Our tunnelling group lines its headings with wet sprayed concrete, and people still stand under fresh rock to do it. Our own plant workshop will build a concrete spraying robot on a four-wheel carrier, with its own pump, compressor and cable reel.

1. We need 25 machines a year at a middle price. Running cost counts as much as purchase cost.
2. From one standing, the nozzle must reach 12 m above the floor and 10.5 m to either side of the machine's centre line.
3. It must make straight passes of 2.5 m with an even coat, without moving the carrier.
4. The nozzle end must carry 60 kg of hose weight and jet reaction.
5. It must deliver 20 m³/h. The concrete circuit must hold 50 bar. Concrete and air meet at the nozzle at 7 bar.
6. It must use our stock 80 mm concrete hose, 100 mm outside, never bent tighter than 500 mm radius.
7. Truck mixers feed it from a chute lip 1.7 m above the floor. Opening the hopper's guard must stop the pump.
8. Spraying runs on 400 V three-phase, 135 kW at most, from a supply point 80 m away. Driving, setting up and stowing must work without mains.
9. In travel it may be 2.9 m wide, and 3.3 m high over cab and fixed equipment. All wheels must stay on the ground when the floor twists by 6°.
10. It may weigh 18 t with full tanks. The cab must meet ISO 3471 and ISO 3449 level II at that mass.
11. The air is wet and alkaline, and the mix is abrasive. Site fitters must change the pump's and pipes' wear parts without welding.
12. The maker is a heavy fabrication works with machining, forming, gear cutting and heat treatment. Its suppliers cover castings, forgings, mouldings, coatings, hydraulics and electronics.

---

## What wall and crown ask of the arm

The boom's foot pin lies 2.40 m above the floor. I estimate the arm at 1.9 t, centred 5.5 m out, with 60 kg at 12.2 m. The pin then sees 1.9 × 9.81 × 5.5 + 0.06 × 9.81 × 12.2 = 110 kNm with the boom level. This case sizes lift, slewing and stance.

| Question | Chosen | Alternative | Why it loses |
|---|---|---|---|
| Reach | Boom telescoping 2.0 m | The same boom, fixed | Reaches 9.9 m sideways; 10.5 m is asked |
| Straight pass | Lance sliding 2.95 m | Telescope makes the pass | Its 2.0 m is under 2.5 m, and a slewed boom points at the wall |
| Joint power | Oil | Electric gearmotors | Lift turns at 0.67 rpm: 2,250:1 from a 1,500 rpm motor, with 110 kNm at the last stage |
| Stance | Four jacks, front pair on sliding beams | Tyres | See below |
| Pumping | Two pistons and a swinging S-tube | Squeezed-hose pump | The hose would hold 50 bar while being crushed every turn |

On tyres the front axle rocks, so the support line runs from its pivot to a rear tyre. The rest of the machine, 12.1 t, holds with 12.1 × 9.81 × 0.53 = 63 kNm against about 105 kNm, and the machine rolls onto the axle's stops. On jacks it holds with 12.1 × 9.81 × 1.40 = 166 kNm against about 70 kNm. Both sums place the carrier's centre of gravity at mid-wheelbase. The safety relay therefore frees slew, telescope and lance only with both beams out and four jacks loaded; otherwise they move only toward the stowed pose.

## Nine motions, and what drives them

| Axis | Needs | Has |
|---|---|---|
| Slew ±90° | 110 × sin 5° = 10 kNm, levelled within 5° | 20 kNm, 12 teeth on 70 |
| Lift −23 to +58° | 110 kNm level, about 65 kNm at the top with the lance level | 234 and 117 kNm |
| Telescope | 1.2 t × 9.81 × sin 58° = 10 kN, plus pad friction | 90 kN out, 46 kN in |
| Lance pitch | About 12 kNm (estimate) | 15 kNm |
| Lance yaw | 8.6 kNm, lance out and laid over | 9.4 kNm |
| Lance slide | 0.36 t × 9.81 = 3.5 kN upright, plus friction | 800 Nm / 65.1 mm = 12.3 kN |
| Head roll | 590 N × 0.6 m = 0.35 kNm, plus the head | 1.0 kNm |
| Nozzle tilt | 590 N × 0.56 m = 0.33 kNm, plus the head | 0.8 kNm |
| Nozzle circling, 4° | 590 × 0.40 / 0.2 × 0.014 = 17 Nm | 50 Nm |

Two 110 mm lift cylinders push 342 kN at 180 bar. Their lever is 684 mm with the boom level, where the load peaks, and 342 mm at the top.

A four-point ball ring carries the turret. Yaw, roll and tilt are bought rotary actuators with their own bearings. The inner boom is a 200 × 200 × 10 tube. At full stretch about 40 kNm acts near the mouth, where bolt holes leave 382 cm³: 105 MPa. An outrigger beam at a jack's rated 120 kN sees 120 × 1.16 m / 669 cm³ = 208 MPa.

## Moving the concrete

The cylinders have 200 mm bore and 600 mm stroke. With 112 l/min at the rod end they run at 265 mm/s and sweep 30 m³/h at 40 bar. Each 2.26 s stroke is followed by a 0.26 s changeover. With 85% filling, 23 m³/h remains.

At 50 bar the outlet is pushed with 5 N/mm² × π/4 × 220² = 190 kN, so ribs frame it behind the 25 mm wall. The 89 × 4.5 pipe sees 5 × 80 / 9 = 44 MPa when new.

The hose runs in 625 mm arcs, with one full turn under the boom's mouth as slack for telescope and lance. A rolled saddle stops its weight from tightening the last hook's bend.

## Materials for 25 a year

Patterns and moulds would be spread over few machines, so I build from plate, tube and bar and buy the drives.

| Pieces | Material | Process, and what it asks |
|---|---|---|
| Frame, turret, booms, knuckle, lance, cab frame | S355 | Sawn tube, cut and folded plate, welded; seats and main bores finished after welding |
| Covers, reel, cabinet, oil tank | S235 | Cut, folded or rolled; one thickness per piece |
| Hopper trough, delivery pipes | Wear steel, 450 HB | Trough folded at 24 mm inside radius; preheated for welds |
| S-tube | S355 | Mitred tube, welded; bore hardfaced 3 mm |
| Wear plate; cutting ring | 450 HB; 42CrMo4 | Plate ground on both faces; ring turned, hardened, ground |
| Concrete cylinders | S355 | Honed tube, turned ends, chromed bore |
| Pins, swing shaft | 42CrMo4 | Turned, induction hardened, ground |
| Bushes; slide pads | Phosphor bronze; PA6 | Turned; sawn from strip |
| Accelerator tank; water and fuel tanks | Stainless 316; 304 | Folded, welded |

The outriggers' pads and the inner boom's tail pads lie on shims, because welded tubes vary. At the mouths of boom and outriggers, steel stops take the pads' drag.

## A cab under falling rock

The posts are 80 × 80 × 8 and the roof is 10 mm plate. ISO 3471 asks 60 × (18/10)^1.2 = 121 kN sideways; I estimate 158 kN. Lengthwise it asks 97 kN, and the bare frame gives just that.

## Mains, oil and leads

The pack (98 A), compressor (132 A), dosing pump (5 A) and charger (2 A) total 237 A, through a 250 A slip ring. The reel holds 100 m, and two turns always stay on. A wound cable overheats at full load, so the compressor starts only once the last layer is reached.

The diesel drives the wheels and an auxiliary pump for boom and jacks. Boom hoses hang in loops from hooks. A valve bank in the lance housing keeps most head hoses off the knuckle. Cables cross the frame in a steel tray.

## Building and servicing

1. Weld and paint the structures.
2. Fit slew drive, axles and outriggers.
3. Build the concrete pump on a bench and shim it between the tail plates.
4. Add tanks, deck units, diesel, the cab's contents and the reel.
5. Bolt on slewing ring and turret; slide the inner boom in, pin on boom and knuckle, and add the lance.
6. Hang the hoses.

Piston cups lift out through the water box. Cylinders can be turned end for end. The wear plate is bolted and the pipes are coupled.

## Check against the brief

The changes asked for below are not yet in the model that follows; they hold up its release.

- **Volume:** suits 25 a year. **Price, running cost:** not costed; both must be worked out before release.
- **Height 12 m:** met, 13.4 m with the lance 15° above the boom's line.
- **Side reach 10.5 m:** met, 11.9 m.
- **Pass 2.5 m:** met, 2.95 m. **Even coat:** to be tested.
- **60 kg:** met by the sums above for all axes but yaw, where it isn't shown: 9.4 against 8.6 kNm leaves only 9% in hand, on estimated weights. Lance and head must be weighed before release; if they come out heavier, yaw needs a stronger actuator.
- **20 m³/h:** 23 calculated, to be tested. With the pack held to 44 kW, about 20 remains at 40 bar: the pistons then take 97 l/min × 180 bar / 600 / 0.9 = 32 kW, and S-tube, agitator and lance need the other 12. **50 bar:** to be tested. **7 bar at the nozzle:** missed, as the compressor gives 7 bar before the hose's losses. These must be worked out and the compressor ordered for that much more, at some cost in air.
- **Hose radius 500 mm:** 625 mm as laid. Over both strokes I estimate just 500 mm, with twist, so nothing is in hand: the loops must be worked out over the whole range, then tested. With the boom low, the slack can touch the floor; the lowest lift angle that keeps it clear must be found and set as a limit.
- **Chute 1.7 m:** met, grate at 1.49 m and vibrator at 1.59 m. The vibrator's hose arches to 1.7 m beside the opening, so the chute must come in clear of it.
- **Guard stops pump:** met by a two-channel switch. The 33 mm slots still admit a hand, and paddles pass 136 mm below. This needs a closer guard before release: slots of 20 mm, for which ISO 13857 asks 120 mm. Whether the mix runs through them fast enough is to be tested.
- **400 V, 135 kW:** likely missed, to be tested; motors and charger deliver 50 + 75 + 2.2 + 1 = 128 kW, losses of 5 to 6% make that 135 to 136 kW, and the trailing cable loses another 3 kW. The pack's limiter must drop from 50 to 44 kW: 122 / 0.94 + 3 = 133 kW. **80 m:** met, about 94 m usable. Near the supply, some 75 m must still be laid out before the compressor starts.
- **Without mains:** met, from the diesel.
- **Width 2.9 m:** met, 2.58 m over the door's handrail with the wheels straight. **Height 3.3 m:** met, 2.93 m over the beacon.
- **Twist 6°:** met, 7°.
- **18 t:** to be weighed. I estimate 14 t empty plus 1.9 t of liquids, but adding up the pieces gives nearer 16 t empty, which leaves no margin. Trough liner and cab tubes may add 0.1 t. The accelerator tank must be halved, which saves 0.45 m³ × 1.4 t/m³ = 0.6 t and costs more refills.
- **Cab standards:** to be tested; there is no lengthwise reserve. ISO 3471 pushes lengthwise last, on a frame already bent, so posts and roof rails need 90 × 90 × 8 tube; by plastic modulus that gives 97 × 74 / 56 = 128 kN. The sideways energy, the vertical load of 19.61 × 18 = 353 kN and ISO 3449's 11.6 kJ on the roof aren't shown yet; they must be worked out ahead of the tests.
- **Wear parts without welding:** met for cups, cylinders, wear plate, cutting ring, S-tube and pipes; missed for the trough, which is welded into the hopper. It needs a bolted liner, as much more depth and a shorter agitator tube: the S-tube's arm clears the trough by only 8 mm, the agitator tube's ends by 4. As the trough lies on the bumper, the pump must rise by that depth. Ring and plate are hard steel, not carbide, so they will be changed more often.
- **Wet, alkaline air:** paint, zinc and stainless steel; life to be tested.

Two limits remain. Slew backlash, about 0.8 mm at the teeth, cannot be adjusted; at full reach it is 0.8 / 350 × 11.9 m = 27 mm, which the test of the coat must include. With the lance drawn in over the boom, upward pitch shrinks to about 3°; the controller's limit for this must be set and proved before release.

design.py (build123d, millimetres) builds the pieces and their assembly, and ends with product, the parts list, where each made piece names the folder of its shop programs. Its other words: bodies: what moves as one, the first standing still; joins: how the copies of a body hold; joints: a tree, each at 0 in the pose drawn; stops: copies that meet at the end of a range; loops: pins that close a linkage; couples: gears, screws, belts and cables; cables: drawn only; order: each copy with the way it comes from, and how far; show: about six seconds of the product at work; yearly: how many are made in a year; spec: the ratings, loads, sizes and flows of such a product; drives: what moves each axis; tools: tool points with their payload. Part 1 of 8:

FILE: design.py
"""Wet concrete spraying robot: a nine-axis hydraulic boom on a four-wheel carrier with pump, compressor and cable reel."""

import math
from collections import namedtuple
from contextlib import contextmanager

from build123d import *


# x runs from the front axle to the rear, and the machine's left side is -y.
X, Y, Z = Vector(1, 0, 0), Vector(0, 1, 0), Vector(0, 0, 1)
SIDES = (-1, 1)
CUT = Mode.SUBTRACT


def sin(degrees):
    return math.sin(math.radians(degrees))


def cos(degrees):
    return math.cos(math.radians(degrees))


def grid(u, v, centre=(0, 0)):
    """Four points u by v apart, or two if one of these is 0."""
    return sorted({(centre[0] + a * u / 2, centre[1] + b * v / 2) for a in SIDES for b in SIDES})


def pitch_circle(d, count, centre=(0, 0)):
    return [(centre[0] + d / 2 * cos(360 * (k + 0.5) / count), centre[1] + d / 2 * sin(360 * (k + 0.5) / count)) for k in range(count)]


def polar(radius, degrees, centre=(0, 0)):
    return (centre[0] + radius * cos(degrees), centre[1] + radius * sin(degrees))


def at_x(x, points):
    return [(x, u, v) for u, v in points]


def at_y(y, points):
    return [(u, y, v) for u, v in points]


def at_z(z, points):
    return [(u, v, z) for u, v in points]


# ---------------------------------------------------------------- sizes

# Fastenings: ISO 273 clearance holes, and ISO 4017 and 4032 hexagons (across flats, head, nut)
CLEAR = {3: 3.2, 5: 5.5, 6: 6.6, 8: 9, 10: 11, 12: 13.5, 16: 17.5, 20: 22, 24: 26}
COARSE = {8: 10, 10: 12}  # ISO 273 coarse, where the bolts of a bought unit stand over a metre apart
HEXAGON = {5: (8, 3.5, 4.7), 6: (10, 4, 5.2), 8: (13, 5.3, 6.8), 10: (16, 6.4, 8.4), 12: (18, 7.5, 10.8), 16: (24, 10, 14.8), 20: (30, 12.5, 18), 24: (36, 15, 21.5)}
PITCH = {6: 1, 8: 1.25, 10: 1.5, 12: 1.75, 16: 2, 20: 2.5, 22: 1.5, 24: 3, 50: 1.5}
GLAND_PITCH = 1.5
PIN_PLAY, PILOT_PLAY, LASER_PLAY, BUSH_GRIP, WELD_GAP, PLAY, LEAD_IN = 0.06, 0.1, 0.3, 0.1, 0.1, 0.5, 1
EDGE_BREAK = 0.3  # ground at 45 degrees on the cut edges that a hand or a cable meets
FIT_UP = 3  # by which a plug is smaller than the inside of its hollow section
SEAL_T, SEAL_GAP = 5, 4  # rubber rings of the concrete line, free and fitted
DOWEL, DOWEL_GRIP, PILOT = (12, 24), 0.02, (40, 8)  # ISO 2338 pin, and the spigot on each flange of the wrist
DOWEL_SEAT = DOWEL[0] - DOWEL_GRIP

LIFT, YAW, TILT, FRONT_STEER = 4.5, -39, 26, 35

# Running gear: 20 inch rims on ten M22 studs, 335 circle
WHEELBASE, TYRE_D, TYRE_W, RIM_D, LUGS = 5000, 1100, 320, 508, 18
AXLE_Z, KINGPIN_Y, WHEEL_OUT, HUB_FACE, WHEEL_DISC = TYRE_D / 2, 800, 290, 300, 12
STUDS = pitch_circle(335, 10)
AXLE_NOSE, GEARBOX_NOSE, SHAFT_BOLTS, BEVEL_RATIO, HUB_RATIO = 400, 200, pitch_circle(130, 4), 3.8, 6
AXLE_BEAM, AXLE_SHAFT_D, CV_JOINT_R = (170, 140), 40, 30
TRUNNION_X, TRUNNION_D, TRUNNION_W, BUMP_STOP = 320, 160, 80, (200, 110, 10)  # the front axle rocks about its pinion
STEER_ARM, STEER_Z, STEER_ROD_HALF, STEER_TRAVEL, STEER_BORE, STEER_ROD_D = (-200, 60), -130, 470, 80, 80, 50
TRACK_ROD_LENGTH, TRACK_ROD_T, TRACK_PIN = KINGPIN_Y + STEER_ARM[1] - STEER_ROD_HALF, 30, 30

# Frame; sections are width, height and wall for the rails, and height, width and wall for what lies across them
RAIL_SECTION, RAIL_LENGTH, RAIL_FRONT, RAIL_Y, RAIL_BOTTOM = (150, 300, 10), 6000, -830, 425, 690
RAIL_TOP, FRAME_HALF = RAIL_BOTTOM + RAIL_SECTION[1], RAIL_Y + RAIL_SECTION[0] / 2
CROSS_SECTION, CROSS_X = (200, 100, 8), (-TRUNNION_X, TRUNNION_X, WHEELBASE / 2, 3880)
SEAT_SIZE, SEAT_T, SEAT_BOLTS = (300, 280), 25, grid(230, 216)
GEARBOX_TOP = RAIL_TOP - CROSS_SECTION[0] - SEAT_T
BUMP_EDGE = (RAIL_BOTTOM - BUMP_STOP[2] - AXLE_Z, RAIL_Y + BUMP_STOP[1] / 2)
AXLE_ROCK = math.degrees(math.atan2(*BUMP_EDGE) - math.asin(AXLE_BEAM[1] / 2 / math.hypot(*BUMP_EDGE)))
SIDE_T, WEB_T = 20, 15
SIDE_Y, SIDE_FACE = FRAME_HALF + SIDE_T / 2, FRAME_HALF + SIDE_T
PEDESTAL_X, PEDESTAL_TOP, TOP_T, TOP_HALF, WEB_X = (-1100, 600), 1270, 25, 550, (-560, 360)
DECK_X, DECK_HALF, DECK_T, DECK_NOTCH = (760, 3950), 1100, 12, (3180, -700)
DECK_Z = RAIL_TOP + DECK_T
BRACKET_X, BRACKET_T, BRACKET_H = (800, 1950, 3110), 10, 250
BEARER_SECTION, FRONT_BEARER, REAR_BEARER = (150, 100, 10), (4040, 2450), (5100, 1250)  # place and length
BEARER_CAP_T, BEARER_VENT = 10, (12, -45)  # the vent's diameter and height
FLOOR_X, FLOOR_HALF = (3990, 5400), 1235
FLOOR_Z = RAIL_TOP + BEARER_SECTION[0] + DECK_T
TAIL_X, TAIL_T, JACK_BEAM, BUMPER = (4600, 6700), 25, (5850, 1480), (6625, 2200)
TAIL_FACE, TAIL_Z = FRAME_HALF + TAIL_T, (RAIL_BOTTOM + 2, RAIL_TOP - 2)  # 223 MPa at the rail's end, under a jack's rated load
CABLE_TRAY_X, CABLE_TRAY_Y, CABLE_TRAY_LIP, CABLE_FLOOR = (3160, 3880), (-640, 1060), 35, RAIL_BOTTOM - 60  # between the cables and the drive shaft
HOSE_BEARER_SECTION, HOSE_BEARER_LENGTH, HOSE_BEARER_X = (40, 40, 4), 1124, (800, 1300, 1800, 2300, 2800, 4250, 4560)
CLEAT_SIZE, CLEAT_BORE, CLEAT_AXIS, CLEAT_BOLTS, MAINS_Z = (40, 100, 70), 42, 40, grid(0, 76), 925
RAIL_CLEAT_X, TAIL_CLEAT_X, POST_CLEAT_Z = (4550, 5020), (5520, 5800), (1110, 1350)
SIDE_WAY, FLOOR_WAY, SUCTION_WAY, CAB_WAY, EXHAUST_WAY = (-130, 1130), (4180, 230), (4180, 570), (4330, -250), (4230, 1070)  # hose ways
FRAME_EARTH = (3600, 590)
DECK_WAYS = {"pump": (2240, 230), "pack": (2260, 990), "compressor": (2050, -220), "rear": (3230, -230), "suction": (3290, 555)}
TRAY_X, TRAY_Z, TRAY_T = 2200, (905, 1180), 4
STEP_W, STEP_Y, STEP_Z, STEP_TREAD, STEP_T = 350, -1025, 560, 190, 6
MOUNT_SIZE, MOUNT_T, MOUNT_BOLTS = (70, 180), 10, grid(0, 144)
HEADLAMP_Y, HEADLAMP_Z = 840, 540

# Hydraulic cylinders: bore, outside, rod, stroke, closed length, and the eyes' pin, diameter and width
Ram = namedtuple("Ram", "bore outside rod stroke closed pin eye width", defaults=(0, 0, 0))
LIFT_RAM = Ram(110, 130, 70, 850, 1205, 60, 110, 76)
PITCH_RAM = Ram(100, 115, 56, 310, 515, 40, 80, 199)
TELESCOPE_RAM = Ram(80, 95, 56, 2000, 2250)
OUTRIGGER_RAM = Ram(50, 60, 30, 880, 1900)
JACK_RAM = Ram(130, 160, 110, 310, 640)
PUMP_RAM = Ram(110, 130, 56, 600, 820)
SWING_RAM = Ram(63, 75, 36, 160, 340, 40, 70, 80)
RAM_BASE = 45

# Outriggers and jacks
BOX_SECTION, BOX_HALF, BOX_MOUTH, BOX_X, BOX_END_T = (310, 210, 12.5), 930, 990, {-1: -830, 1: -1040}, 15
BEAM_SECTION, BEAM_LENGTH, BEAM_OUT = (220, 150, 10), 1800, 1890
OUTRIGGER_SECTION = (250, 150, 16)  # 208 MPa at the mouth, under a jack's rated load
BOX_Z, BEAM_Z = RAIL_BOTTOM - BOX_SECTION[0] / 2, 565
HEADLAMP_X = BOX_X[1] - (BOX_SECTION[1] + MOUNT_SIZE[0]) / 2
BEAM_TOP = BEAM_Z + BEAM_SECTION[0] / 2
BOX_END_BOLTS, BEAM_BOLTS, BEAM_SINK, STIFFENER_T, STIFFENER_H = grid(70, 70), grid(50, 0), 27, 20, 60
JACK_PLATE, JACK_T, JACK_BOLTS, JACK_LEG, JACK_DOWN = (260, 340), 20, grid(210, 220), (-350, 315), 180
JACK_OFF, JACK_SWITCH_AT, JACK_SWITCH = JACK_T + JACK_RAM.outside / 2, (0, 102, 30), (24, 60)  # the pressure switch on the check valve
FOOT_D, FOOT_T, FOOT_BALL_D, FOOT_BALL_Z, FOOT_NECK = 240, 25, 80, 60, 50
SUNK_HEAD = {6: 13.44, 8: 17.92, 12: 26.88}  # ISO 10642
WIDE_WASHER = (24, 8.4, 2)  # ISO 7093

# Slewing ring and turret; the turret's origin is on the slew axis, on top of its base
SLEW_X, RING_H, OUTER_RING_H, RING_D, RACE_D = -100, 80, 70, 1010, 880
OUTER_BOLTS, INNER_BOLTS, HOSE_WAY = pitch_circle(950, 20), pitch_circle(800, 16), 300
RING_SEAT_D, SEAT_STOCK, SEAT_PILOT, CENTRING_D = 1060, 40, 5, 740  # both seats are faced after welding
RING_SEAT_H = SEAT_STOCK - SEAT_PILOT
SLEW_MODULE, PINION_TEETH, RING_TEETH, SLEW_BACKLASH = 10, 12, 70, 0.8  # hardened spur teeth, which pass 74 kN at the drive's peak
SLEW_SHIFT, ADDENDUM, DEDENDUM = 0.5, 0.9, 1.25  # in modules
PINION_ANGLE, SLEW_SPIGOT_D, SLEW_DRIVE_BOLTS = 50, 150, pitch_circle(220, 8)  # the spigot's bore and the ring's centring, both cut after welding, set the mesh
PINION_AT = polar(SLEW_MODULE * (RING_TEETH - PINION_TEETH) / 2, PINION_ANGLE)
SLEW_RANGE, SLEW_OVERRUN, SLEW_STOP, SLEW_STOP_R, SLEW_STOP_ANGLE = 90, 3, (95, 160, 40), 290, 225  # welded stops inside the ring
BASE_D, BASE_WAY, BASE_T, CHEEK_T, CHEEK_GAP = 870, 240, RING_SEAT_H, 25, 270
FOOT_AT, RAM_FOOT_AT, MAST_X, MAST_TOP = (250, 955), (270, 235), (400, 480), 1295
TURRET_WEB = (445, 130, 700)  # x, and from and to in z
TURRET_LAMP_Y, LAMP_BAR = 130, (90, 440, 10)
FOOT_PIN, TIP_PIN = 80, 60
LIFT_BOSS = (110, LIFT_RAM.pin, 390)  # outside, bore, length
LIFT_Y = LIFT_BOSS[2] / 2 + 1 + LIFT_RAM.width / 2
LIFT_PIN_LENGTH, PIN_DISC = 2 * LIFT_Y + LIFT_RAM.width + 2, (95, 10)
KEEPER_T, KEEPER_BOLTS, KEEPER_ARM = 8, grid(22, 0), 64
BUSH_WALL, BUSH_LENGTH, BUSH_COLLAR = 5, 70, 4.5

# Boom; its origin is on the foot pin, and it points along -x
PAD_SIZE, PAD_T, PAD_BOLTS, PAD_SINK = (100, 100), 16.5, grid(0, 50), 22  # planed strip
PAD_PLAY = 1  # a side, for the scatter of tubes, welds and paint
BOOM_PAD, BOOM_PAD_BOLTS = (200, 160), grid(60, 50)  # as wide as the tube's flat, to bear close to its webs
NARROW_PAD, NARROW_PAD_BOLTS, SIDE_PAD_Z = (200, 100), grid(80, 0), 25  # the side pads run above the shells' seam
THIN_PAD_T, SHIM_T = 12, 4  # these leave 1.5 of play a side, in the outriggers too
PAD_STOPS, STOP_T = {"Pad stop": ((30, 100), grid(0, 50)), "Box stop": ((40, 130), grid(0, 90))}, 12  # steel bars at both ends of a pad take its drag
BOX_STOP = PAD_STOPS["Box stop"][0]
BOX_PAD_Y, BEAM_PAD_Y = NARROW_PAD[0] / 2 + BOX_STOP[0] - BOX_MOUTH, BEAM_LENGTH - BEAM_OUT - NARROW_PAD[0] / 2
BOX_PAD_BOLTS, DRIVER_WAY = grid(0, 80, (45, 0)), 30  # either side of the neighbour's cylinder
INNER_SECTION, TAIL_SEAT_SECTION, SHELL_T, SHELL_R = (200, 200, 10), (100, 100, 8), 8, 15
INNER_Z, INNER_HALF = TAIL_SEAT_SECTION[1] / 2, INNER_SECTION[0] / 2
BOOM_W = INNER_SECTION[0] + 2 * (PAD_T + PAD_PLAY + SHELL_T)
BOOM_H = BOOM_W + TAIL_SEAT_SECTION[1]
SHELL_X, END_T, LUG_T, MOUTH_PAD_X, BAND_X, BAND_T, BAND_W = (-4660, -150), 25, 25, -4560, (-4652.5, -4420), 15, 25
SCRAPER_T, SCRAPER_BOLTS = 6, grid(BOOM_W + BAND_W, 240)
GUSSET, GUSSET_Z = (80, 200), -155
FOOT_BOSS = (130, FOOT_PIN + 2 * BUSH_WALL, CHEEK_GAP - 2 * (BUSH_COLLAR + PLAY))
LIFT_AT, COLLAR_T, COLLAR_RIB = (-1420, -290), 20, (50, 10)
INNER_TAIL, TIP_X, NOSE, TELESCOPE_OUT = -330, -5440, 66, 50
TAIL_PAD_X, ROD_BLOCK_X = INNER_TAIL - 110, SHELL_X[1] - TELESCOPE_RAM.closed - TELESCOPE_OUT
TELESCOPE_BOLTS, ROD_BLOCK_BOLTS = grid(110, 230), grid(80, 70)
SENSOR_BOLTS, BOOM_SENSOR_AT, KNUCKLE_SENSOR_AT = grid(70, 0), (-700, -95), (-230, 40)
HANGER_SECTION, HANGER_R, HANGER_Y, HANGER_X = (12, 40), 26, 60, {-1: (-1750, -4330), 1: (-1700, -4490)}
HANGER_DROP, HANGER_W = 300, 190
HANGER_PATH = [(0, y, z) for y, z in ((90, -HANGER_SECTION[0] / 2), (0, -HANGER_SECTION[0] / 2), (0, -HANGER_DROP), (-HANGER_W, -HANGER_DROP), (-HANGER_W, -190))]
HOSE_D, HOSE_R = 100, 625  # the concrete hose, and the radius of all its bends
HOSE_SADDLE_SECTION, HOSE_SADDLE_SLOPE, HOSE_SADDLE_LIP = (10, 80), 40, 40  # it carries that hose over the boom's last hook
HOSE_SADDLE_R = HOSE_R - (HOSE_D + HOSE_SADDLE_SECTION[0]) / 2
HOSE_SADDLE_END = polar(HOSE_SADDLE_LIP, -HOSE_SADDLE_SLOPE, polar(HOSE_SADDLE_R, 90 - HOSE_SADDLE_SLOPE))
HOSE_SADDLE_PATH = at_y(0, [(-HOSE_SADDLE_END[0], HOSE_SADDLE_END[1]), (0, HOSE_SADDLE_R / cos(HOSE_SADDLE_SLOPE)), HOSE_SADDLE_END])
HOSE_SADDLE_SEAT = math.sqrt((HOSE_SADDLE_R - HOSE_SADDLE_SECTION[0] / 2) ** 2 - (HANGER_SECTION[1] / 2) ** 2)  # from its centre up to the hook's bar

# Knuckle; its origin is on the tip pin
KNUCKLE_GAP, KNUCKLE_T, KNUCKLE_TOP, KNUCKLE_TOP_T, KNUCKLE_X = 220, 20, 150, 25, (-385, 30)
TIP_BOSS = (90, TIP_PIN + 2 * BUSH_WALL, KNUCKLE_GAP - 2 * (BUSH_COLLAR + PLAY))
PITCH_FOOT_AT, PITCH_LEVER_AT, KNUCKLE_FRONT_X, KNUCKLE_FRONT_Z = (630, -240), (-98, -186), -352, -50
YAW_X, YAW_BODY_D, YAW_DEPTH, YAW_H, YAW_BOLTS, YAW_OUT_BOLTS = -230, 216, 290, 125, pitch_circle(256, 12), pitch_circle(176, 12)

# Lance and its housing; their origin is where the yaw axis meets the lance's centre line
LANCE_SECTION, LANCE_X, LANCE_DROP = (160, 160, 6), (-1290, 2900), 255
SLEEVE_SECTION, SLEEVE_LENGTH, LANCE_WAY = (220, 220, 12.5), PAD_SIZE[0] + PLAY, 3  # the pads lie between two steel frames, which clear the lance by this
RETAINER_W, RETAINER_T, RETAINER_SINK, RETAINER_BOLTS = 240, 12, 14, grid(208, 100) + grid(100, 208)
HOUSING_END_X, HOUSING_END_T, HOUSING_HALF, HOUSING_SIDE_T = (-208, 778), 15, 130, 10
HOUSING_FLOOR_T, HOUSING_FLOOR_REAR = 20, 250
GUIDE_REACH = HOUSING_END_T / 2 + SLEEVE_LENGTH + SCRAPER_T + RETAINER_T
COVER_T, COVER_X, COVER_Y, COVER_TOP, COVER_BEVEL, COVER_HEM = 3, (-320, 790), -325, 150, 45, -260
COVER_LAMP_Y, SKIRT_BOLT_Z, SKIRT_T, SKIRT_HEM, STRIP_SECTION = -140, -220, 6, -450, (5, 40)
COVER_SCREW_X = [HOUSING_END_X[0] + k * (HOUSING_END_X[1] - HOUSING_END_X[0]) / 4 for k in range(5)]
BUNG_D, BUNG_X = 30, (-1090, 1640)
LANCE_HANGER_AT = (LANCE_X[0] - 10, -45, -230)
CHAIN_Z, CHAIN_SECTION, CHAIN_END, CHAIN_PITCH, CHAIN_INSIDE, SPROCKET_TEETH, SPROCKET_TIP_D = -192, (30, 24), 40, 25.4, 17, 16, 142  # ISO 606 16B chain
SPROCKET_D, SPROCKET_DROP = CHAIN_PITCH / sin(180 / SPROCKET_TEETH), 20  # the rollers lie on the pitch circle; it is lowered out of mesh to come out
ROLLER_D, ROLLER_SEAT_R, ROLLER_SEAT_ANGLE, FLANK_R, SPROCKET_T = 15.88, 8.15, 120, 40, 16  # ISO 606 tooth gap
SPROCKET_AT = (450, CHAIN_Z - SPROCKET_D / 2)
SLIDE_MOTOR_BOLTS, HEAD_VALVE_AT, SMALL_VALVE_BOLTS = grid(150, 150), (60, -40), grid(300, 120)
FLANGE_T, PLUG_T, ANCHOR_T, PLUG_BOLTS = 20, 20, 20, grid(90, 90)
TAKE_UP, BRIDGE_W, BRIDGE_T = 25, 100, 12  # the chain's tensioning gap, and its backing over the sprocket
CHAIN_X = (LANCE_X[0], LANCE_X[1] - TAKE_UP)

# Spray head; its origin is on the tilt axis, and the jet leaves along +z
ROLL_Z, ROLL_LENGTH, ROLL_BOLTS, ROLL_OUT_BOLTS, HEAD_PLATE_T = -25, 550, grid(216, 90), pitch_circle(120, 6), 15
ROLL_X = LANCE_X[0] - FLANGE_T - ROLL_LENGTH
TILT_X, TILT_FOOT_Y, TILT_LENGTH, TILT_BOLTS, TILT_OUT_BOLTS = -150, 100, 225, pitch_circle(100, 4), pitch_circle(90, 4)
SHELF_T, SHELF_W, SHELF_LENGTH, UPPER_SHELF_Z, LOWER_SHELF_Z = 12, 110, 150, 248, -78
TILT_FACE = TILT_FOOT_Y - TILT_LENGTH - SHELF_T
CARDAN_AT, CARDAN_HALF, CARDAN_BOLTS, CONE, ROCKER_ARM = (48, -230, 188), 60, grid(48, 48), 4, 200
THROW = ROCKER_ARM * sin(CONE)
ROCKER_T, ROD_FLANGE, ROD_D, ROD_SPIGOT = 20, (90, 12), (44, 25), (30, 8)  # the rod's root sees 65 MPa at the circling motor's peak
ECCENTRIC_D, ECCENTRIC_H, MOTOR_SHAFT_D, MOTOR_SHAFT_DEPTH, CIRCLING_BOLTS = 76, 52, 25, 26, grid(80, 80)
KEY, KEYWAY_W, KEYWAY_R = (8, 7, 25), 8.04, (8.5, 15.8)  # DIN 6885; from the axis to the keyway's floor in shaft and hub
BALL_SEAT_D, BALL_SEAT_W, BALL_BORE, BALL_W, BALL_D, BALL_POCKET_D, BALL_POCKET = 35, 12, 20, 16, 29, 30, 20  # ISO 12240 GE20
NOZZLE_X, CONCRETE_BORE, INJECTOR_D, INJECTOR_H, INJECTOR_BOLTS = -165, 80, 175, 120, pitch_circle(154, 4)
AIR_RING_D, CHAMBER_D, AIR_PORT, AIR_PORT_Z, AIR_JET, AIR_JETS = 90, 110, 24, 58, 10, 8
RECESS_D, HOSE_FLANGE, FERRULE_D, FERRULE_LENGTH, AIR_RING_SEAT, SPLIT_RING = 121, 10, 110, 152, 26, (134, 6)
TIP_LENGTH, TIP_BORE, TIP_FLANGE, TIP_RING_T, NOZZLE_SEAL_D = 300, 45, 12, 8, 114
AIR_RING_TOP = INJECTOR_H - TIP_FLANGE - SEAL_GAP
GUARD_TUBE, GUARD_R, GUARD_BEND, GUARD_RING = (133, 4), 600, 8, (160, 12)
GUARD_PATH = [(0, 0, 0), (0, 0, -300), (470 * sin(GUARD_BEND), 0, -300 - 470 * cos(GUARD_BEND))]

# Concrete pump; its origin is on the hopper's front face, between the cylinders
HOPPER_X, HOPPER_LENGTH, HOPPER_HALF, HOPPER_Z, FRONT_WALL_T, REAR_WALL_T, TROUGH_T = 6350, 700, 480, (-185, 590), 40, 25, 6
TROUGH_R = 4 * TROUGH_T  # inside the hard plate's bends
PUMP_Z, HOPPER_BOLT_Z = BEAM_TOP - HOPPER_Z[0], (-100, 90)
HOPPER_SHIM_T = 5  # chosen to suit the tail plates as they are welded
FRONT_WALL_HALF = FRAME_HALF - HOPPER_SHIM_T
RIB_T, RIB_DEPTH, RIB_HALF, RIB_Y, RIB_Z = 25, 150, 455, 215, 200  # a frame round the outlet takes its thrust, 190 kN at 50 bar, to the trough
RIM_T, RIM_OVER, RIM_Y = 20, 15, (-550, 615)
RIM_TOP = HOPPER_Z[1] + RIM_T
PUMP_BORE, PUMP_TUBE, PUMP_TUBE_LENGTH, PUMP_Y, SPIGOT_D, BORE_LEAD_IN = 200, (230, 15), 690, 130, 220, (3, 8)
SPIGOT_LENGTH = FRONT_WALL_T - SEAL_GAP
SHOULDER_X = 2 * SPIGOT_LENGTH - PUMP_TUBE_LENGTH
TIE_RODS, TIE_ROD_LENGTH = grid(470, 200), 710
PISTON_LENGTH, SPOOL_LENGTH, SPOOL_FLANGE, SPOOL_NECK, SPOOL_BOLTS = 100, 140, (100, 20), 50, pitch_circle(76, 4)
PUMP_PLATE, PUMP_PLATE_T, WATER_BOX_LENGTH, WATER_BOX_T, WATER_DRAIN_Z = (600, 290), 25, 220, 6, -75
PUMP_RAM_BOLTS, LID_BOLTS = grid(150, 150), grid(WATER_BOX_LENGTH + PUMP_PLATE_T, 400)
WEAR_T, WEAR_STOCK, WEAR_BOLTS, WEAR_R = 19, 20, grid(524, 100), 135  # the wear plate is ground flat on both faces, where the cutting ring runs and the cylinders seal
SWING_Z, S_ANGLE, S_START, S_KNEE, S_END, S_SPIGOT, S_JOURNAL, S_ARM_T = 200, 35, 100, 220, 675, 20, 60, 50
S_HARDFACING = 3  # welded on over the S-tube's whole bore
S_OFFSET, SWING_ANGLE = math.hypot(PUMP_Y, SWING_Z), math.degrees(math.atan2(PUMP_Y, SWING_Z))
S_RUN = S_OFFSET * cos(S_ANGLE) / sin(S_ANGLE)
SWING_SHAFT_D, SPLINE_MODULE, PRESSURE_ANGLE, SPLINE_PLAY, HEAD_TEETH, LEVER_TEETH, HOB_RELIEF = 80, 2, 20, 0.04, 43, 37, (68, 20)
HUB_D, HUB_X, SHAFT_CAP, SHAFT_TAP = 125, (50, 175), (110, 15), 40
WEAR_TAKE_UP, THRUST_T, STUD_LENGTH, STUD_IN = 8, 15, 110, 36  # the tension nut can draw the S-tube so far toward the wear plate
BEARING_D, BEARING_OUT, BEARING_FLANGE, BEARING_BOLTS = 120, 70, (200, 150, 25), grid(160, 110)
LEVER_T, LEVER_ARM = 20, SWING_RAM.stroke / 2 / sin(SWING_ANGLE)  # the cylinder's two ends put the tube on the two ports
FORK_W = SWING_RAM.width + 2 * (PLAY + LEVER_T)
LEVER_X = -BEARING_OUT - THRUST_T - FORK_W / 2
JOURNAL_END = WEAR_TAKE_UP - THRUST_T - BEARING_OUT  # it centres the thrust washer
LEVER_SPLINE = (LEVER_X - FORK_W / 2 + WEAR_TAKE_UP, JOURNAL_END - HOB_RELIEF[1])
SWING_FOOT_AT, ANCHOR_CHEEK, ANCHOR_WEB_T = (SWING_RAM.closed + SWING_RAM.stroke / 2, LEVER_ARM * cos(SWING_ANGLE)), ((-85, 60), 110), 15
LEVER_COVER_DEPTH, LEVER_COVER_Y, LEVER_COVER_Z, LEVER_COVER_LIP, SWING_HOSE_Y = 295, (-170, FRONT_WALL_HALF - 3), (-80, 215), 45, 280
LEVER_COVER_BOLTS = [(sum(LEVER_COVER_Y) / 2 + k * 280, LEVER_COVER_Z[1] + 27) for k in (-1, 0, 1)]
CUTTING_RING_D, CUTTING_RING_H, RING_SPIGOT_D = 245, 54, 228  # the line's pressure closes the ring on 9,800 mm2 and opens it on 7,200
SPRING_T, SPRING_GAP = 20, 16  # the rubber spring, free and fitted
OUTLET_HOLE, OUTLET_BOLTS, OUTLET_LENGTH = 262, pitch_circle(320, 8), 250
AGITATOR_AT, AGITATOR_TUBE, AGITATOR_HALF, PADDLE_R, PADDLE_T, PADDLE_Y, AGITATOR_PIN_Y = (340, 330), (60.3, 10), 470, 150, 10, (260, 360), 430
AGITATOR_PAD, AGITATOR_BOLTS, BLADE = (160, 12), grid(120, 120), (60, 90)
AGITATOR_SEAL, AGITATOR_WAY, LIP_GRIP = (40, 50, 10), 44, 0.8  # the seal's shaft, bore and width; the trough's smaller hole is its shoulder
DUMP_X, DUMP_D, DUMP_LAND, DUMP_ARM, DUMP_EAR, DUMP_RING_T, DUMP_DOOR_T, DUMP_SWING = 520, 200, 25, 160, 25, 25, 16, 90
DUMP_PIVOT = (20, 16.2, 22)  # ISO 7379: shoulder, its length, and the M16 thread's
GRATE_T, GRATE_SLOT, GRATE_PITCH, GRATE_SWING = 10, (280, 33), (310, 50), 105
GRATE_HINGE_AT, GRATE_ARM_X, GRATE_LUG_T, GRATE_PIN, GRATE_HEEL = (560, 42), 105, 15, 20, (46, 12)  # the heel's reach and radius
GRATE_ARM_TIP, GRATE_LOCKS = (1040, 15), grid(2 * GRATE_ARM_X, 0, (0, -522))  # the tip's reach and radius
BUFFER_D, BUFFER_T, BUFFER_GAP = 50, 8, DUMP_PIVOT[1] - GRATE_T  # two shoulder screws lock the grate down on rubber buffers; free and fitted
GRATE_TOP, GRATE_PLAY = BUFFER_GAP + GRATE_T, 2  # a side, between the welded arms and lugs
VIBRATOR_Y, VIBRATOR_BOLTS, GRATE_SWITCH_X, GRATE_SWITCH_Y, SWITCH_BOLTS, HOPPER_STOP_AT, STOP_BOX_BOLTS = 435, grid(130, 0), 250, -521, grid(70, 0), (-380, 500), grid(100, 0)
PIPE, WIDE_PIPE, PIPE_X, PIPE_Z, ELBOW_R, REDUCER_LENGTH = (89, 4.5), (168, 9), (-1150, 4450), 850, 275, 1200
COLLAR, WIDE_COLLAR, HOSE_END_LENGTH, SADDLE_BLOCK = (105, 15), 186, 145, (40, 190, 50)
PIPE_Y, ELBOW_X = SIDE_FACE + SADDLE_BLOCK[2] + PIPE[0] / 2, HOPPER_X + HOPPER_LENGTH + OUTLET_LENGTH
ELBOW_SPAN = Vector(0, PIPE_Y, PIPE_Z - PUMP_Z - SWING_Z)
SADDLE_X, SADDLE_BOLTS, COUPLING_LUGS = (-450, 5450, 6000), grid(0, 150), 42

# Cab; its origin is on the floor, in the middle of its front face
# Its tubes' walls and its roof are sized for ROPS to ISO 3471 at 18 t and FOPS to ISO 3449 level II
CAB_Y, CAB_W, POST_SECTION, POST_H, CAB_LEAN, REAR_POST_X, ROOF_LENGTH = -600, 1250, (80, 80, 8), 1540, 8, 1090, 1350
POST, POST_R, SILL_H = POST_SECTION[0], 2 * POST_SECTION[2], BEARER_SECTION[0]
SCREEN_LAP = POST_R + 15  # onto the posts' flats
POST_Y, CAB_H, WAIST_Z, PANEL_T, ROOF_T, DOOR_T, GLASS_T = (CAB_W - POST) / 2, POST_H + POST, 1010, 3, 10, 5, 6
WINDOW = [(150, 1045), (1075, 1045), (1140, 1510), (150, 1510)]
DOOR_LIGHT, DOOR_LIGHT_AT, LOCK_AT, LOCK_BOLTS = (340, 560), (560, 580), (1000, 610), grid(120, 100)
HINGE_AT, HINGE_Z, DOOR_SWING = (45, -CAB_W / 2 - 20), (250, 780, 1310), 100
POST_BOLTS, LEAF_BOLTS, FIXED_LEAF_FACE = grid(0, 26, (-23, -35)), grid(24, 0, (52, 25)), 8  # from the hinge's middle
LATCH_TRAVEL, STRIKE, STRIKE_Y = 20, (25, 60, 8), -609
RAIL_TUBE, RAIL_R, RAIL_OFF, STAY, STAY_X = (25, 2), 40, 85, (22, 50, 8), (195, 742)
LONG_RAIL, SHORT_RAIL = (110, 280, 60, 1000), (480, 790, 60, 700)  # x from and to, z from and to
BEACON_AT, BEACON_BOLTS = (1250, -450), grid(0, 120)
DRIVER_X, DRIVER_BOLTS, COLUMN_X, COLUMN_BOLTS, REMOTE_AT, REMOTE_BOLTS = 870, grid(300, 300), 350, grid(120, 160), (380, 820), grid(200, 0)
PEDALS, PEDAL_BOLTS, PEDAL_BODY_D, BRAKE_VALVE_H = {"Brake pedal": (220, -180), "Travel pedal": (220, 180)}, grid(0, 120), 70, 130
COOLER_Y, COOLER_SIZE, COOLER_Z, COOLER_BOLTS = -370, (80, 430, 1200), 340, grid(250, 500, (0, 200))
COOLER_GAP, COOLER_POST = 100, (25, 8)  # the air leaves all round between cooler and cab, through 0.3 m2
GRILLE_T, GRILLE_W, GRILLE_Z, GRILLE_BOLTS = 3, 470, (-620, 690), grid(400, 1160)
GRILLE_HOLE, GRILLE_PITCH, GRILLE_ROWS, GRILLE_BREAK = 62, (100, 68), 17, 12

# Equipment on the deck: centre and bolt pattern but for the compressor
COMPRESSOR_AT, COMPRESSOR_SIZE, COMPRESSOR_R, COMPRESSOR_BOLTS = (1545, -480), (1250, 1246, 1120), 40, grid(1310, 1000)
TARP_T, TARP_LENGTH, TARP_HEM, TARP_BOLTS, TARP_SLIT, TARP_SLIT_X = 2, 1280, -45, grid(1000, 0, (0, 60)), (30, 70), 420
DECK_UNITS = {"Compressor": (COMPRESSOR_AT, COMPRESSOR_BOLTS), "Power pack": ((1250, 700), grid(420, 460)), "Dosing pump": ((3520, -400), grid(360, 260)),
              "Accumulator": ((3830, 420), grid(170, 170)), "Washer pump": ((3830, -30), grid(170, 300))}
BATTERY_AT, BATTERY_BOLTS, SKID_T = [(3440, 10), (3440, 330)], grid(0, 264), 14
DIESEL_AT, DIESEL_BOLTS = (4690, 650), grid(700, 560)
HOOD_SIZE, HOOD_T, HOOD_FOOT, HOOD_BOLTS = (1340, 1040, 900), 2, 45, grid(1100, 1090)
HATCH, HATCH_Z, HATCH_LAP, KNOB_THREAD = (900, 520), 460, 40, 16
HATCH_BOLTS = grid(HATCH[0] + HATCH_LAP, HATCH[1] - 100, (0, HATCH_Z))
VALVE_BANK_AT, VALVE_BANK_BOLTS, PUMP_VALVE_AT, VALVE_PITCH, VALVE_PORT = (240, 1130), grid(432, 140), (5720, 830), 44, (24, 120)  # a port's diameter and height
FRONT_VALVES = ("slew", "right jack", "lift", "left outrigger", "telescope", "right outrigger", "pitch", "left jack", "head")  # a section for each
REAR_VALVES = ("pistons", "s-tube", "agitator", "reel", "right jack", "left jack")
EXTINGUISHER_AT, EXTINGUISHER_LEAN, EXTINGUISHER_BOLTS = (-70, 1080), 20, grid(210, 0)

# Tanks: length, width and height of the shell, which is folded about x, and its wall
Tank = namedtuple("Tank", "length width height wall")
ACCELERATOR_TANK, ACCELERATOR_AT = Tank(830, 1250, 870, 3), (2710, -375)
OIL_TANK, OIL_AT = Tank(700, 680, 620, 4), (2720, 705)
BELLY_TANK, BELLY_AT = Tank(440, 960, 530, 4), [(1375, -800), (2535, -800)]
TANK_PLATE_T, TANK_LAND, TANK_FOOT, PORT_D, PORT_INSET = 6, 6, 45, 50, 80
PORT_H, CAP_THREAD, FILLER_AT = 35, 20, (0, 220)
UNION_FACE, UNION_BORE = 6, {"Suction union": 38, "Hose union": 18, "Fuel union": 8}
NECK_TUBE, NECK_R, NECK_PATH, NECK_DROP, NECK_WAY = (45, 3), 100, [(0, 0, 0), (200, 0, 0), (200, 0, 260)], 40, 72  # the belly tanks' rising fillers
NECK_Y, NECK_Z = BELLY_AT[0][1], RAIL_TOP - TANK_PLATE_T - NECK_DROP
NIPPLE_D, NIPPLE_PITCH, NIPPLE_BORE, NIPPLE_LENGTH, NIPPLE_THREAD, VALVE_BALL, VALVE_OUTLET = 33.25, 2.309, 27, 90, 18, 45, 60  # ISO 228 G1
ACCELERATOR_DRAIN, ACCELERATOR_SUCTION = (-555, 17), (-265, 70)  # across the tank and over its floor
MANWAY_AT, MANWAY_D, MANWAY_RING, MANWAY_BOLTS, GASKET_T, GASKET_GAP = (200, 0), 300, (370, 8), pitch_circle(338, 12), 3, 2.5  # the gasket free and fitted
DIAPHRAGM_Z, DIAPHRAGM_HOLES = (250, 540), (260, grid(400, 800) + grid(400, 0))
SUCTION_AT, SUCTION_LENGTH, OIL_BAFFLE_Z = (5, 274), 80, (40, 400)  # in line with the pumps
FILTER_AT, FILTER_D, FILTER_PAD, FILTER_BOLTS, FILTER_INLET = (-190, 0), 130, (200, 15), pitch_circle(170, 4), (100, 55)
FILTER_INLET_Z = DECK_Z + TANK_PLATE_T + OIL_TANK.height + FILTER_PAD[1] + FILTER_INLET[1]
BOTTLE_AT, BOTTLE_SIZE, BOTTLE_FEET, BOTTLE_FOOT_T = (110, -500), (200, 540), 320, 8
SIGN_SIZE, SIGN_AT = (300, 280, 2), (70, 650)

# Switch cabinet; its origin is on the deck, in the middle of its back
CABINET_AT, CABINET_SIZE, CABINET_T, CABINET_FRAME, CABINET_DOOR_T = (3575, 660), (650, 400, 1000), 5, (45, 6), 3
DOOR_SEAL_T, DOOR_SPACER, CABINET_EARTH, DOOR_EARTH = 6, (12, 6.4, 4), (0, 60), (0, 200)  # the door closes on spacers in its foam seal
CABINET_FEET, DOOR_BOLTS = grid(706, 300, (0, 200)), grid(610, 900) + grid(610, 450) + grid(610, 0) + grid(204, 944)
DEVICES = {"Controller": [(-150, 840)], "Main breaker": [(45, 840)], "Safety relay": [(160, 840)], "Branch breakers": [(240, 840)], "Power supply": [(170, 600)],
           "Contactor": [(255, 600)], "Terminal strip": [(-145, 495)], "Motor starter": [(-150, 280), (150, 280)]}
DEVICE_SIZE = {"Controller": (240, 90, 160), "Main breaker": (105, 100, 165), "Safety relay": (70, 110, 120), "Branch breakers": (72, 75, 90), "Power supply": (110, 130, 130),
               "Contactor": (45, 90, 80), "Terminal strip": (260, 60, 56), "Motor starter": (190, 230, 300)}
BOARD_SIZE, BOARD_T, BOARD_AT, BOARD_BOLTS, SPACER = (120, 80), 1.6, (-150, 600), grid(110, 70), (6, 8)
STOP_AT, SWITCH_AT, DOOR_HOLE = (330, 880), (330, 760), 22.5  # on the side that looks forward, so that no wire holds the door
DOOR_INSIDE, ISOLATOR_SHAFT = CABINET_SIZE[1] + CABINET_FRAME[1] + DOOR_SPACER[2], 10
GLAND_THREAD = {12: 20, 14: 25, 32: 50, 36: 50, 42: 63}  # by the cable's diameter
CONTROL_LEADS = ("front valves", "lamps", "dump valve", "fans", "cab", "rear valves", "hopper", "reel")
GLANDS = {"pack": (-150, 150, 32), "compressor": (150, 150, 36), "mains": (80, 320, 42), "battery": (180, 320, 14), "dosing": (250, 320, 14),
          **{name: (-262 + 35 * k, 320, 12) for k, name in enumerate(CONTROL_LEADS)}}  # one for each cable: x, y and the cable's diameter

# Cable reel; its origin is on its axis, on the drive's flange
REEL_AT, REEL_D, REEL_TUBE, SPOKES, SPOKE_SECTION, SPOKE_FROM = (6250, -880, 1680), 1660, (30, 2), 12, (25, 25, 2), 465
RING_R = (REEL_D - REEL_TUBE[0]) / 2
COPE_AT = (RING_R - 0.1 - SPOKE_FROM, 0, 0)
DRUM_D, DRUM_T, DRUM_LENGTH, DISC_D, DISC_T, REEL_COVER_D, COIL_D = 950, 4, 369, 1100, 8, 900, 1240
INNER_DISC_T = 15  # the whole reel hangs on this disc
REEL_BOLTS, REEL_COVER_BOLTS, SLIP_RING_D = pitch_circle(240, 8), pitch_circle(860, 6), 180
DRUM_WAY_ANGLE, DRUM_WAY_Z, EDGE_GUARD, REEL_CLEAT_R = (158, 180), (12, 68), (3, 6), (210, 300)  # the cable dives through a lined slot to two cleats
DRUM_SWITCH_AT = (0, 510)  # beside the innermost layer
REEL_POST_SECTION, REEL_POST_Z, REEL_PLATE, REEL_PLATE_T, REEL_DRIVE_BOLTS = (150, 100, 8), (700, 1850), 360, 20, grid(260, 260)
REEL_DRIVE_LENGTH = -REEL_AT[1] - TAIL_FACE - REEL_POST_SECTION[1] - REEL_PLATE_T

# Holes by which the large plates are screwed down for milling
CLAMPING = {"Ring seat": pitch_circle((RING_SEAT_D + RING_D) / 2, 6), "Turret base": grid(500, 180), "Hopper rear": pitch_circle(320, 4, (0, SWING_Z)),
            "Hopper front": grid(160, 0, (0, SWING_Z)) + grid(880, 0, (0, -130)), "Pedestal top": grid(800, 0) + grid(0, 800)}

# Tapped holes of the bought units: mouths, direction, thread and depth
TAPS = {
    "Axle flange": [(at_x(AXLE_NOSE, SHAFT_BOLTS), -X, 10, 20)],
    "Travel shaft": [(at_x(s * GEARBOX_NOSE, SHAFT_BOLTS), X * -s, 10, 20) for s in SIDES],
    "Outrigger barrel": [(at_z(0, BOX_END_BOLTS), Z, 10, 20)],
    "Outrigger rod": [([(u, OUTRIGGER_SECTION[0] / 2 - OUTRIGGER_SECTION[2], OUTRIGGER_RAM.closed - RAM_BASE) for u, _ in BEAM_BOLTS], -Y, 12, 30)],
    "Jack leg": [([JACK_SWITCH_AT], Z, 12, 14)],
    "Inner ring": [(at_z(RING_H, INNER_BOLTS), -Z, 20, 45)],
    "Telescope barrel": [(at_z(0, [(u, v - INNER_Z) for u, v in TELESCOPE_BOLTS]), Z, 16, 25)],
    "Telescope rod": [([(v, INNER_HALF - INNER_SECTION[2], TELESCOPE_RAM.closed - RAM_BASE + u) for u, v in ROD_BLOCK_BOLTS], -Y, 16, 35)],
    "Yaw shaft": [(at_z(YAW_H, YAW_OUT_BOLTS), -Z, 16, 25)],
    "Slide chain": [([(x, 0, 0)], X * s, 16, 32) for x, s in zip(CHAIN_X, (1, -1))],
    "Roll shaft": [(at_z(ROLL_LENGTH, ROLL_OUT_BOLTS), -Z, 10, 20)],
    "Tilt housing": [(at_z(0, TILT_BOLTS), Z, 10, 20)],
    "Tilt shaft": [(at_z(TILT_LENGTH, TILT_OUT_BOLTS), -Z, 10, 18)],
    "Cardan yoke": [(at_z(CARDAN_HALF, CARDAN_BOLTS), -Z, 8, 16)],
    "Pump rod": [(at_z(PUMP_RAM.closed - RAM_BASE, SPOOL_BOLTS), -Z, 12, 25)],
    "Piston cup": [(at_z(0, SPOOL_BOLTS), Z, 12, 25)],
    "Oil cooler": [(at_x(0, COOLER_BOLTS), -X, 8, 20), (at_x(-COOLER_SIZE[0], GRILLE_BOLTS), X, 8, 20)],
    "Door lock": [(at_y(0, LOCK_BOLTS), -Y, 6, 15)],
    "Remote control": [(at_x(0, REMOTE_BOLTS), X, 6, 15)],
    "Compressor": [(at_y(s * COMPRESSOR_SIZE[1] / 2, TARP_BOLTS), Y * -s, 10, 25) for s in SIDES],
    "Reel drive": [(at_z(0, REEL_DRIVE_BOLTS), Z, 16, 25)],
    "Reel shaft": [(at_z(REEL_DRIVE_LENGTH, REEL_BOLTS), -Z, 12, 25)],
}


# ---------------------------------------------------------------- sketches and features


def outline(*corners):
    """A polygon; a third number rounds that corner."""
    points = [c[:2] for c in corners]
    area = sum(a[0] * b[1] - a[1] * b[0] for a, b in zip(points, points[1:] + points[:1]))
    with BuildSketch() as s:
        Polygon(*(points if area > 0 else points[::-1]), align=None)
        for corner in corners:
            if len(corner) > 2:
                fillet(s.vertices().sort_by_distance((*corner[:2], 0))[0], corner[2])
    return s.sketch


def rectangle(w, h, r=0, centre=(0, 0)):
    with BuildSketch() as s:
        with Locations(centre):
            RectangleRounded(w, h, r) if r else Rectangle(w, h)
    return s.sketch


def disc(d, bore=0):
    with BuildSketch() as s:
        Circle(d / 2)
        if bore:
            Circle(bore / 2, mode=CUT)
    return s.sketch


def hexagon(across_flats):
    with BuildSketch() as s:
        RegularPolygon(across_flats / 2, 6, major_radius=False)
    return s.sketch


def sector(d, start, angle):
    with BuildSketch() as s:
        with BuildLine():
            arc = CenterArc((0, 0), d / 2, start, angle)
            Polyline(arc @ 1, (0, 0), arc @ 0)
        make_face()
    return s.sketch


def lug(*circles):
    """The outline that a belt takes round the circles (u, v, radius), listed anticlockwise; radius 0 is a corner."""
    runs = []
    for (u0, v0, r0), (u1, v1, r1) in zip(circles, circles[1:] + circles[:1]):
        out = math.degrees(math.atan2(v1 - v0, u1 - u0) - math.acos((r0 - r1) / math.hypot(u1 - u0, v1 - v0)))
        runs.append((out, (u0 + r0 * cos(out), v0 + r0 * sin(out)), (u1 + r1 * cos(out), v1 + r1 * sin(out))))
    with BuildSketch() as s:
        with BuildLine():
            for (u, v, r), before, (out, start, end) in zip(circles, runs[-1:] + runs, runs):
                if r:
                    CenterArc((u, v), r, before[0], (out - before[0]) % 360)
                Line(start, end)
        make_face()
    return s.sketch


def box_section(w, h, wall):
    with BuildSketch() as s:
        RectangleRounded(w, h, 2 * wall)
        RectangleRounded(w - 2 * wall, h - 2 * wall, wall, mode=CUT)
    return s.sketch


def tube_section(d, wall):
    return disc(d, d - 2 * wall)


def folded(t, *corners, radius=None):
    """The section of a sheet whose one face runs through the corners; the sheet lies to the left. radius: inside the bends."""
    inside = radius or t
    points = [Vector(*c) for c in corners]
    ways = [(b - a).normalized() for a, b in zip(points, points[1:])]
    lefts = [Z.cross(w) for w in ways]
    other = [p + (a + b) * (t / (1 + a.dot(b))) for p, a, b in zip(points, lefts[:1] + lefts, lefts + lefts[-1:])]
    turns = [0] + [math.copysign(1, a.cross(b).Z) for a, b in zip(ways, ways[1:])] + [0]
    side = lambda line, way: [(p.X, p.Y, inside + t * (turn == way)) if turn else (p.X, p.Y) for p, turn in zip(line, turns)]
    return outline(*side(points, 1), *side(other, -1)[::-1])


def plate(sketch, plane, t, mode=Mode.ADD):
    """A plate that lies evenly about the plane."""
    extrude(plane.offset(-t / 2) * sketch, t, dir=plane.z_dir, mode=mode)


def block(x, y, z, mode=Mode.ADD):
    with Locations((sum(x) / 2, sum(y) / 2, sum(z) / 2)):
        Box(abs(x[1] - x[0]), abs(y[1] - y[0]), abs(z[1] - z[0]), mode=mode)


def facing(at, way):
    """The place at a point whose z axis runs along way."""
    return Location(Plane(at, x_dir=Y if abs(way.X) > 0.9 else X, z_dir=way))


def rounds(points, way, d, length, mode=Mode.ADD):
    with Locations(*[facing(p, way) for p in points]):
        Cylinder(d / 2, length, align=(Align.CENTER, Align.CENTER, Align.MIN), mode=mode)


def boss(d, z0, z1, mode=Mode.ADD):
    """A round on the z axis."""
    rounds([(0, 0, z0)], Z, d, z1 - z0, mode)


def holes(points, way, d, depth):
    rounds(points, way, d, depth, CUT)


def pierce(plane, points, d):
    """Holes right through, square to the plane."""
    with Locations(*[plane.location * Pos(*p) for p in points]):
        Hole(d / 2)


def tap(name):
    for points, way, d, depth in TAPS[name]:
        holes(points, way, d, depth)


def turned(*profile):
    """Revolves the half section (r, z) about the z axis."""
    revolve(Plane.XZ * outline(*profile), Axis.Z)


def sleeve(outside, bore, length):
    """A length of thick tube about its middle, honed H7, with lead-ins at both ends."""
    r, b, h = outside / 2, bore / 2, length / 2
    turned((b + LEAD_IN, -h), (r, -h), (r, h), (b + LEAD_IN, h), (b, h - LEAD_IN), (b, LEAD_IN - h))


def shaft(d, length, edge=2):
    """A turned pin from z = 0 down, with lead-ins at both ends."""
    turned((0, 0), (d / 2 - edge, 0), (d / 2, -edge), (d / 2, edge - length), (d / 2 - edge, -length), (0, -length))


def bent(path, radius, section):
    """Tube or bar along straights between the corners of the path."""
    with BuildLine(mode=Mode.PRIVATE) as line:
        FilletPolyline(*path, radius=radius)
    first, second = (Vector(b) - Vector(a) for a, b in zip(path, path[1:3]))
    sweep(Plane(path[0], x_dir=first.cross(second).cross(first), z_dir=first) * section, line.wire())


def ram_end(ram):
    """From the inside of a barrel's base to the face of its gland."""
    return 0.9 * ram.bore + ram.stroke


def ram_floor(ram):
    """From a barrel's eye or flange to the inside of its base."""
    return ram.eye / 2 + 15 if ram.eye else RAM_BASE


def ram_barrel(ram, solid_to=None):
    """Barrel and gland along z, round the room that the piston sweeps."""
    floor = ram_floor(ram)
    if solid_to is None:
        boss(ram.outside, ram.eye / 2 + 2 if ram.eye else 0, floor + ram_end(ram))
    if ram.eye:
        neck = 0.4 * min(ram.width, ram.outside)
        block((-neck, neck), (-ram.eye / 4, ram.eye / 4), (ram.pin / 2 + 3, floor))
    boss(ram.bore, floor, floor + 0.4 * ram.bore + ram.stroke, CUT)
    boss(ram.rod + 0.2, floor, solid_to or floor + ram_end(ram), CUT)


def ram_rod(ram):
    """Piston and rod along z, from the piston's back."""
    boss(ram.bore - 0.2, 0, 0.4 * ram.bore)
    boss(ram.rod, 0, ram.closed - ram_floor(ram))


def ram_eye(ram, z, width=None):
    """A bushed eye across x."""
    width = width or ram.width
    rounds([(-width / 2, 0, z)], X, ram.eye, width)
    pierce(Plane.YZ, [(0, z)], ram.pin + 0.05)


def slots(plane, size, pitch, counts, centre=(0, 0)):
    """A field of round-ended slots, cut right through."""
    with BuildSketch(mode=Mode.PRIVATE) as s:
        with Locations(centre), GridLocations(*pitch, *counts):
            SlotOverall(*size)
    plate(s.sketch, plane, 60, CUT)


# ---------------------------------------------------------------- frame


def make_frame_rail():
    with BuildPart() as p:
        extrude(Plane.YZ * box_section(*RAIL_SECTION), RAIL_LENGTH)
        cleats = [(x - RAIL_FRONT + u, MAINS_Z - RAIL_TOP + RAIL_SECTION[1] / 2 + v) for x in RAIL_CLEAT_X for u, v in CLEAT_BOLTS]
        holes(at_y(RAIL_SECTION[0] / 2, cleats), -Y, 8, RAIL_SECTION[2])
    return p.part


def make_cable_tray():
    (front, rear), (left, right), lip = CABLE_TRAY_X, CABLE_TRAY_Y, CABLE_TRAY_LIP
    section = folded(TRAY_T, (rear + lip, RAIL_BOTTOM), (rear, RAIL_BOTTOM), (rear, CABLE_FLOOR), (front, CABLE_FLOOR), (front, RAIL_BOTTOM), (front - lip, RAIL_BOTTOM), radius=6)
    with BuildPart() as p:
        plate(section, Plane.XZ, right - left)
    return p.part


def make_hose_bearer():
    with BuildPart() as p:
        plate(box_section(*HOSE_BEARER_SECTION), Plane.ZX, HOSE_BEARER_LENGTH)
    return p.part


def make_cable_cleat():
    length, width, height = CLEAT_SIZE
    with BuildPart() as p:
        extrude(rectangle(length, width, 8), height)
        pierce(Plane.YZ, [(0, CLEAT_AXIS)], CLEAT_BORE)
        pierce(Plane.XY, CLEAT_BOLTS, CLEAR[8])
    return p.part


def make_cross_member():
    with BuildPart() as p:
        plate(box_section(*CROSS_SECTION), Plane.ZX, 2 * RAIL_Y - RAIL_SECTION[0])
    return p.part


def make_axle_seat():
    with BuildPart() as p:
        extrude(rectangle(*SEAT_SIZE, 20), SEAT_T)
        pierce(Plane.XY, SEAT_BOLTS, 20)
    return p.part


def make_bump_stop():
    with BuildPart() as p:
        extrude(rectangle(*BUMP_STOP[:2], 10), -BUMP_STOP[2])
    return p.part


def pedestal_side():
    front, rear = PEDESTAL_X
    plate(outline((front, RAIL_BOTTOM), (-400, RAIL_BOTTOM), (-300, RAIL_BOTTOM + 50), (rear, RAIL_BOTTOM + 50, 30), (rear, PEDESTAL_TOP), (front, PEDESTAL_TOP)), Plane.XZ, SIDE_T)
    pierce(Plane.XZ, [SIDE_WAY], 180)


def make_left_pedestal_side():
    with BuildPart() as p:
        pedestal_side()
        pierce(Plane.XZ, [(VALVE_BANK_AT[0] + u, VALVE_BANK_AT[1] + v) for u, v in VALVE_BANK_BOLTS], 10)
    return p.part


def make_right_pedestal_side():
    with BuildPart() as p:
        pedestal_side()
        pierce(Plane.XZ, [(SADDLE_X[0], PIPE_Z + v) for _, v in SADDLE_BOLTS], 10)
    return p.part


def make_pedestal_front():
    with BuildPart() as p:
        plate(outline((-FRAME_HALF, RAIL_BOTTOM + 10), (FRAME_HALF, RAIL_BOTTOM + 10), (FRAME_HALF, PEDESTAL_TOP), (-FRAME_HALF, PEDESTAL_TOP)), Plane.YZ, WEB_T)
        pierce(Plane.YZ, [(EXTINGUISHER_AT[0] + u * cos(EXTINGUISHER_LEAN), EXTINGUISHER_AT[1] + u * sin(EXTINGUISHER_LEAN)) for u, _ in EXTINGUISHER_BOLTS], 8)
    return p.part


def make_pedestal_web():
    with BuildPart() as p:
        plate(rectangle(2 * FRAME_HALF, PEDESTAL_TOP - RAIL_TOP), Plane.YZ, WEB_T)
        pierce(Plane.YZ, grid(400, 0), 160)  # hose ways
    return p.part
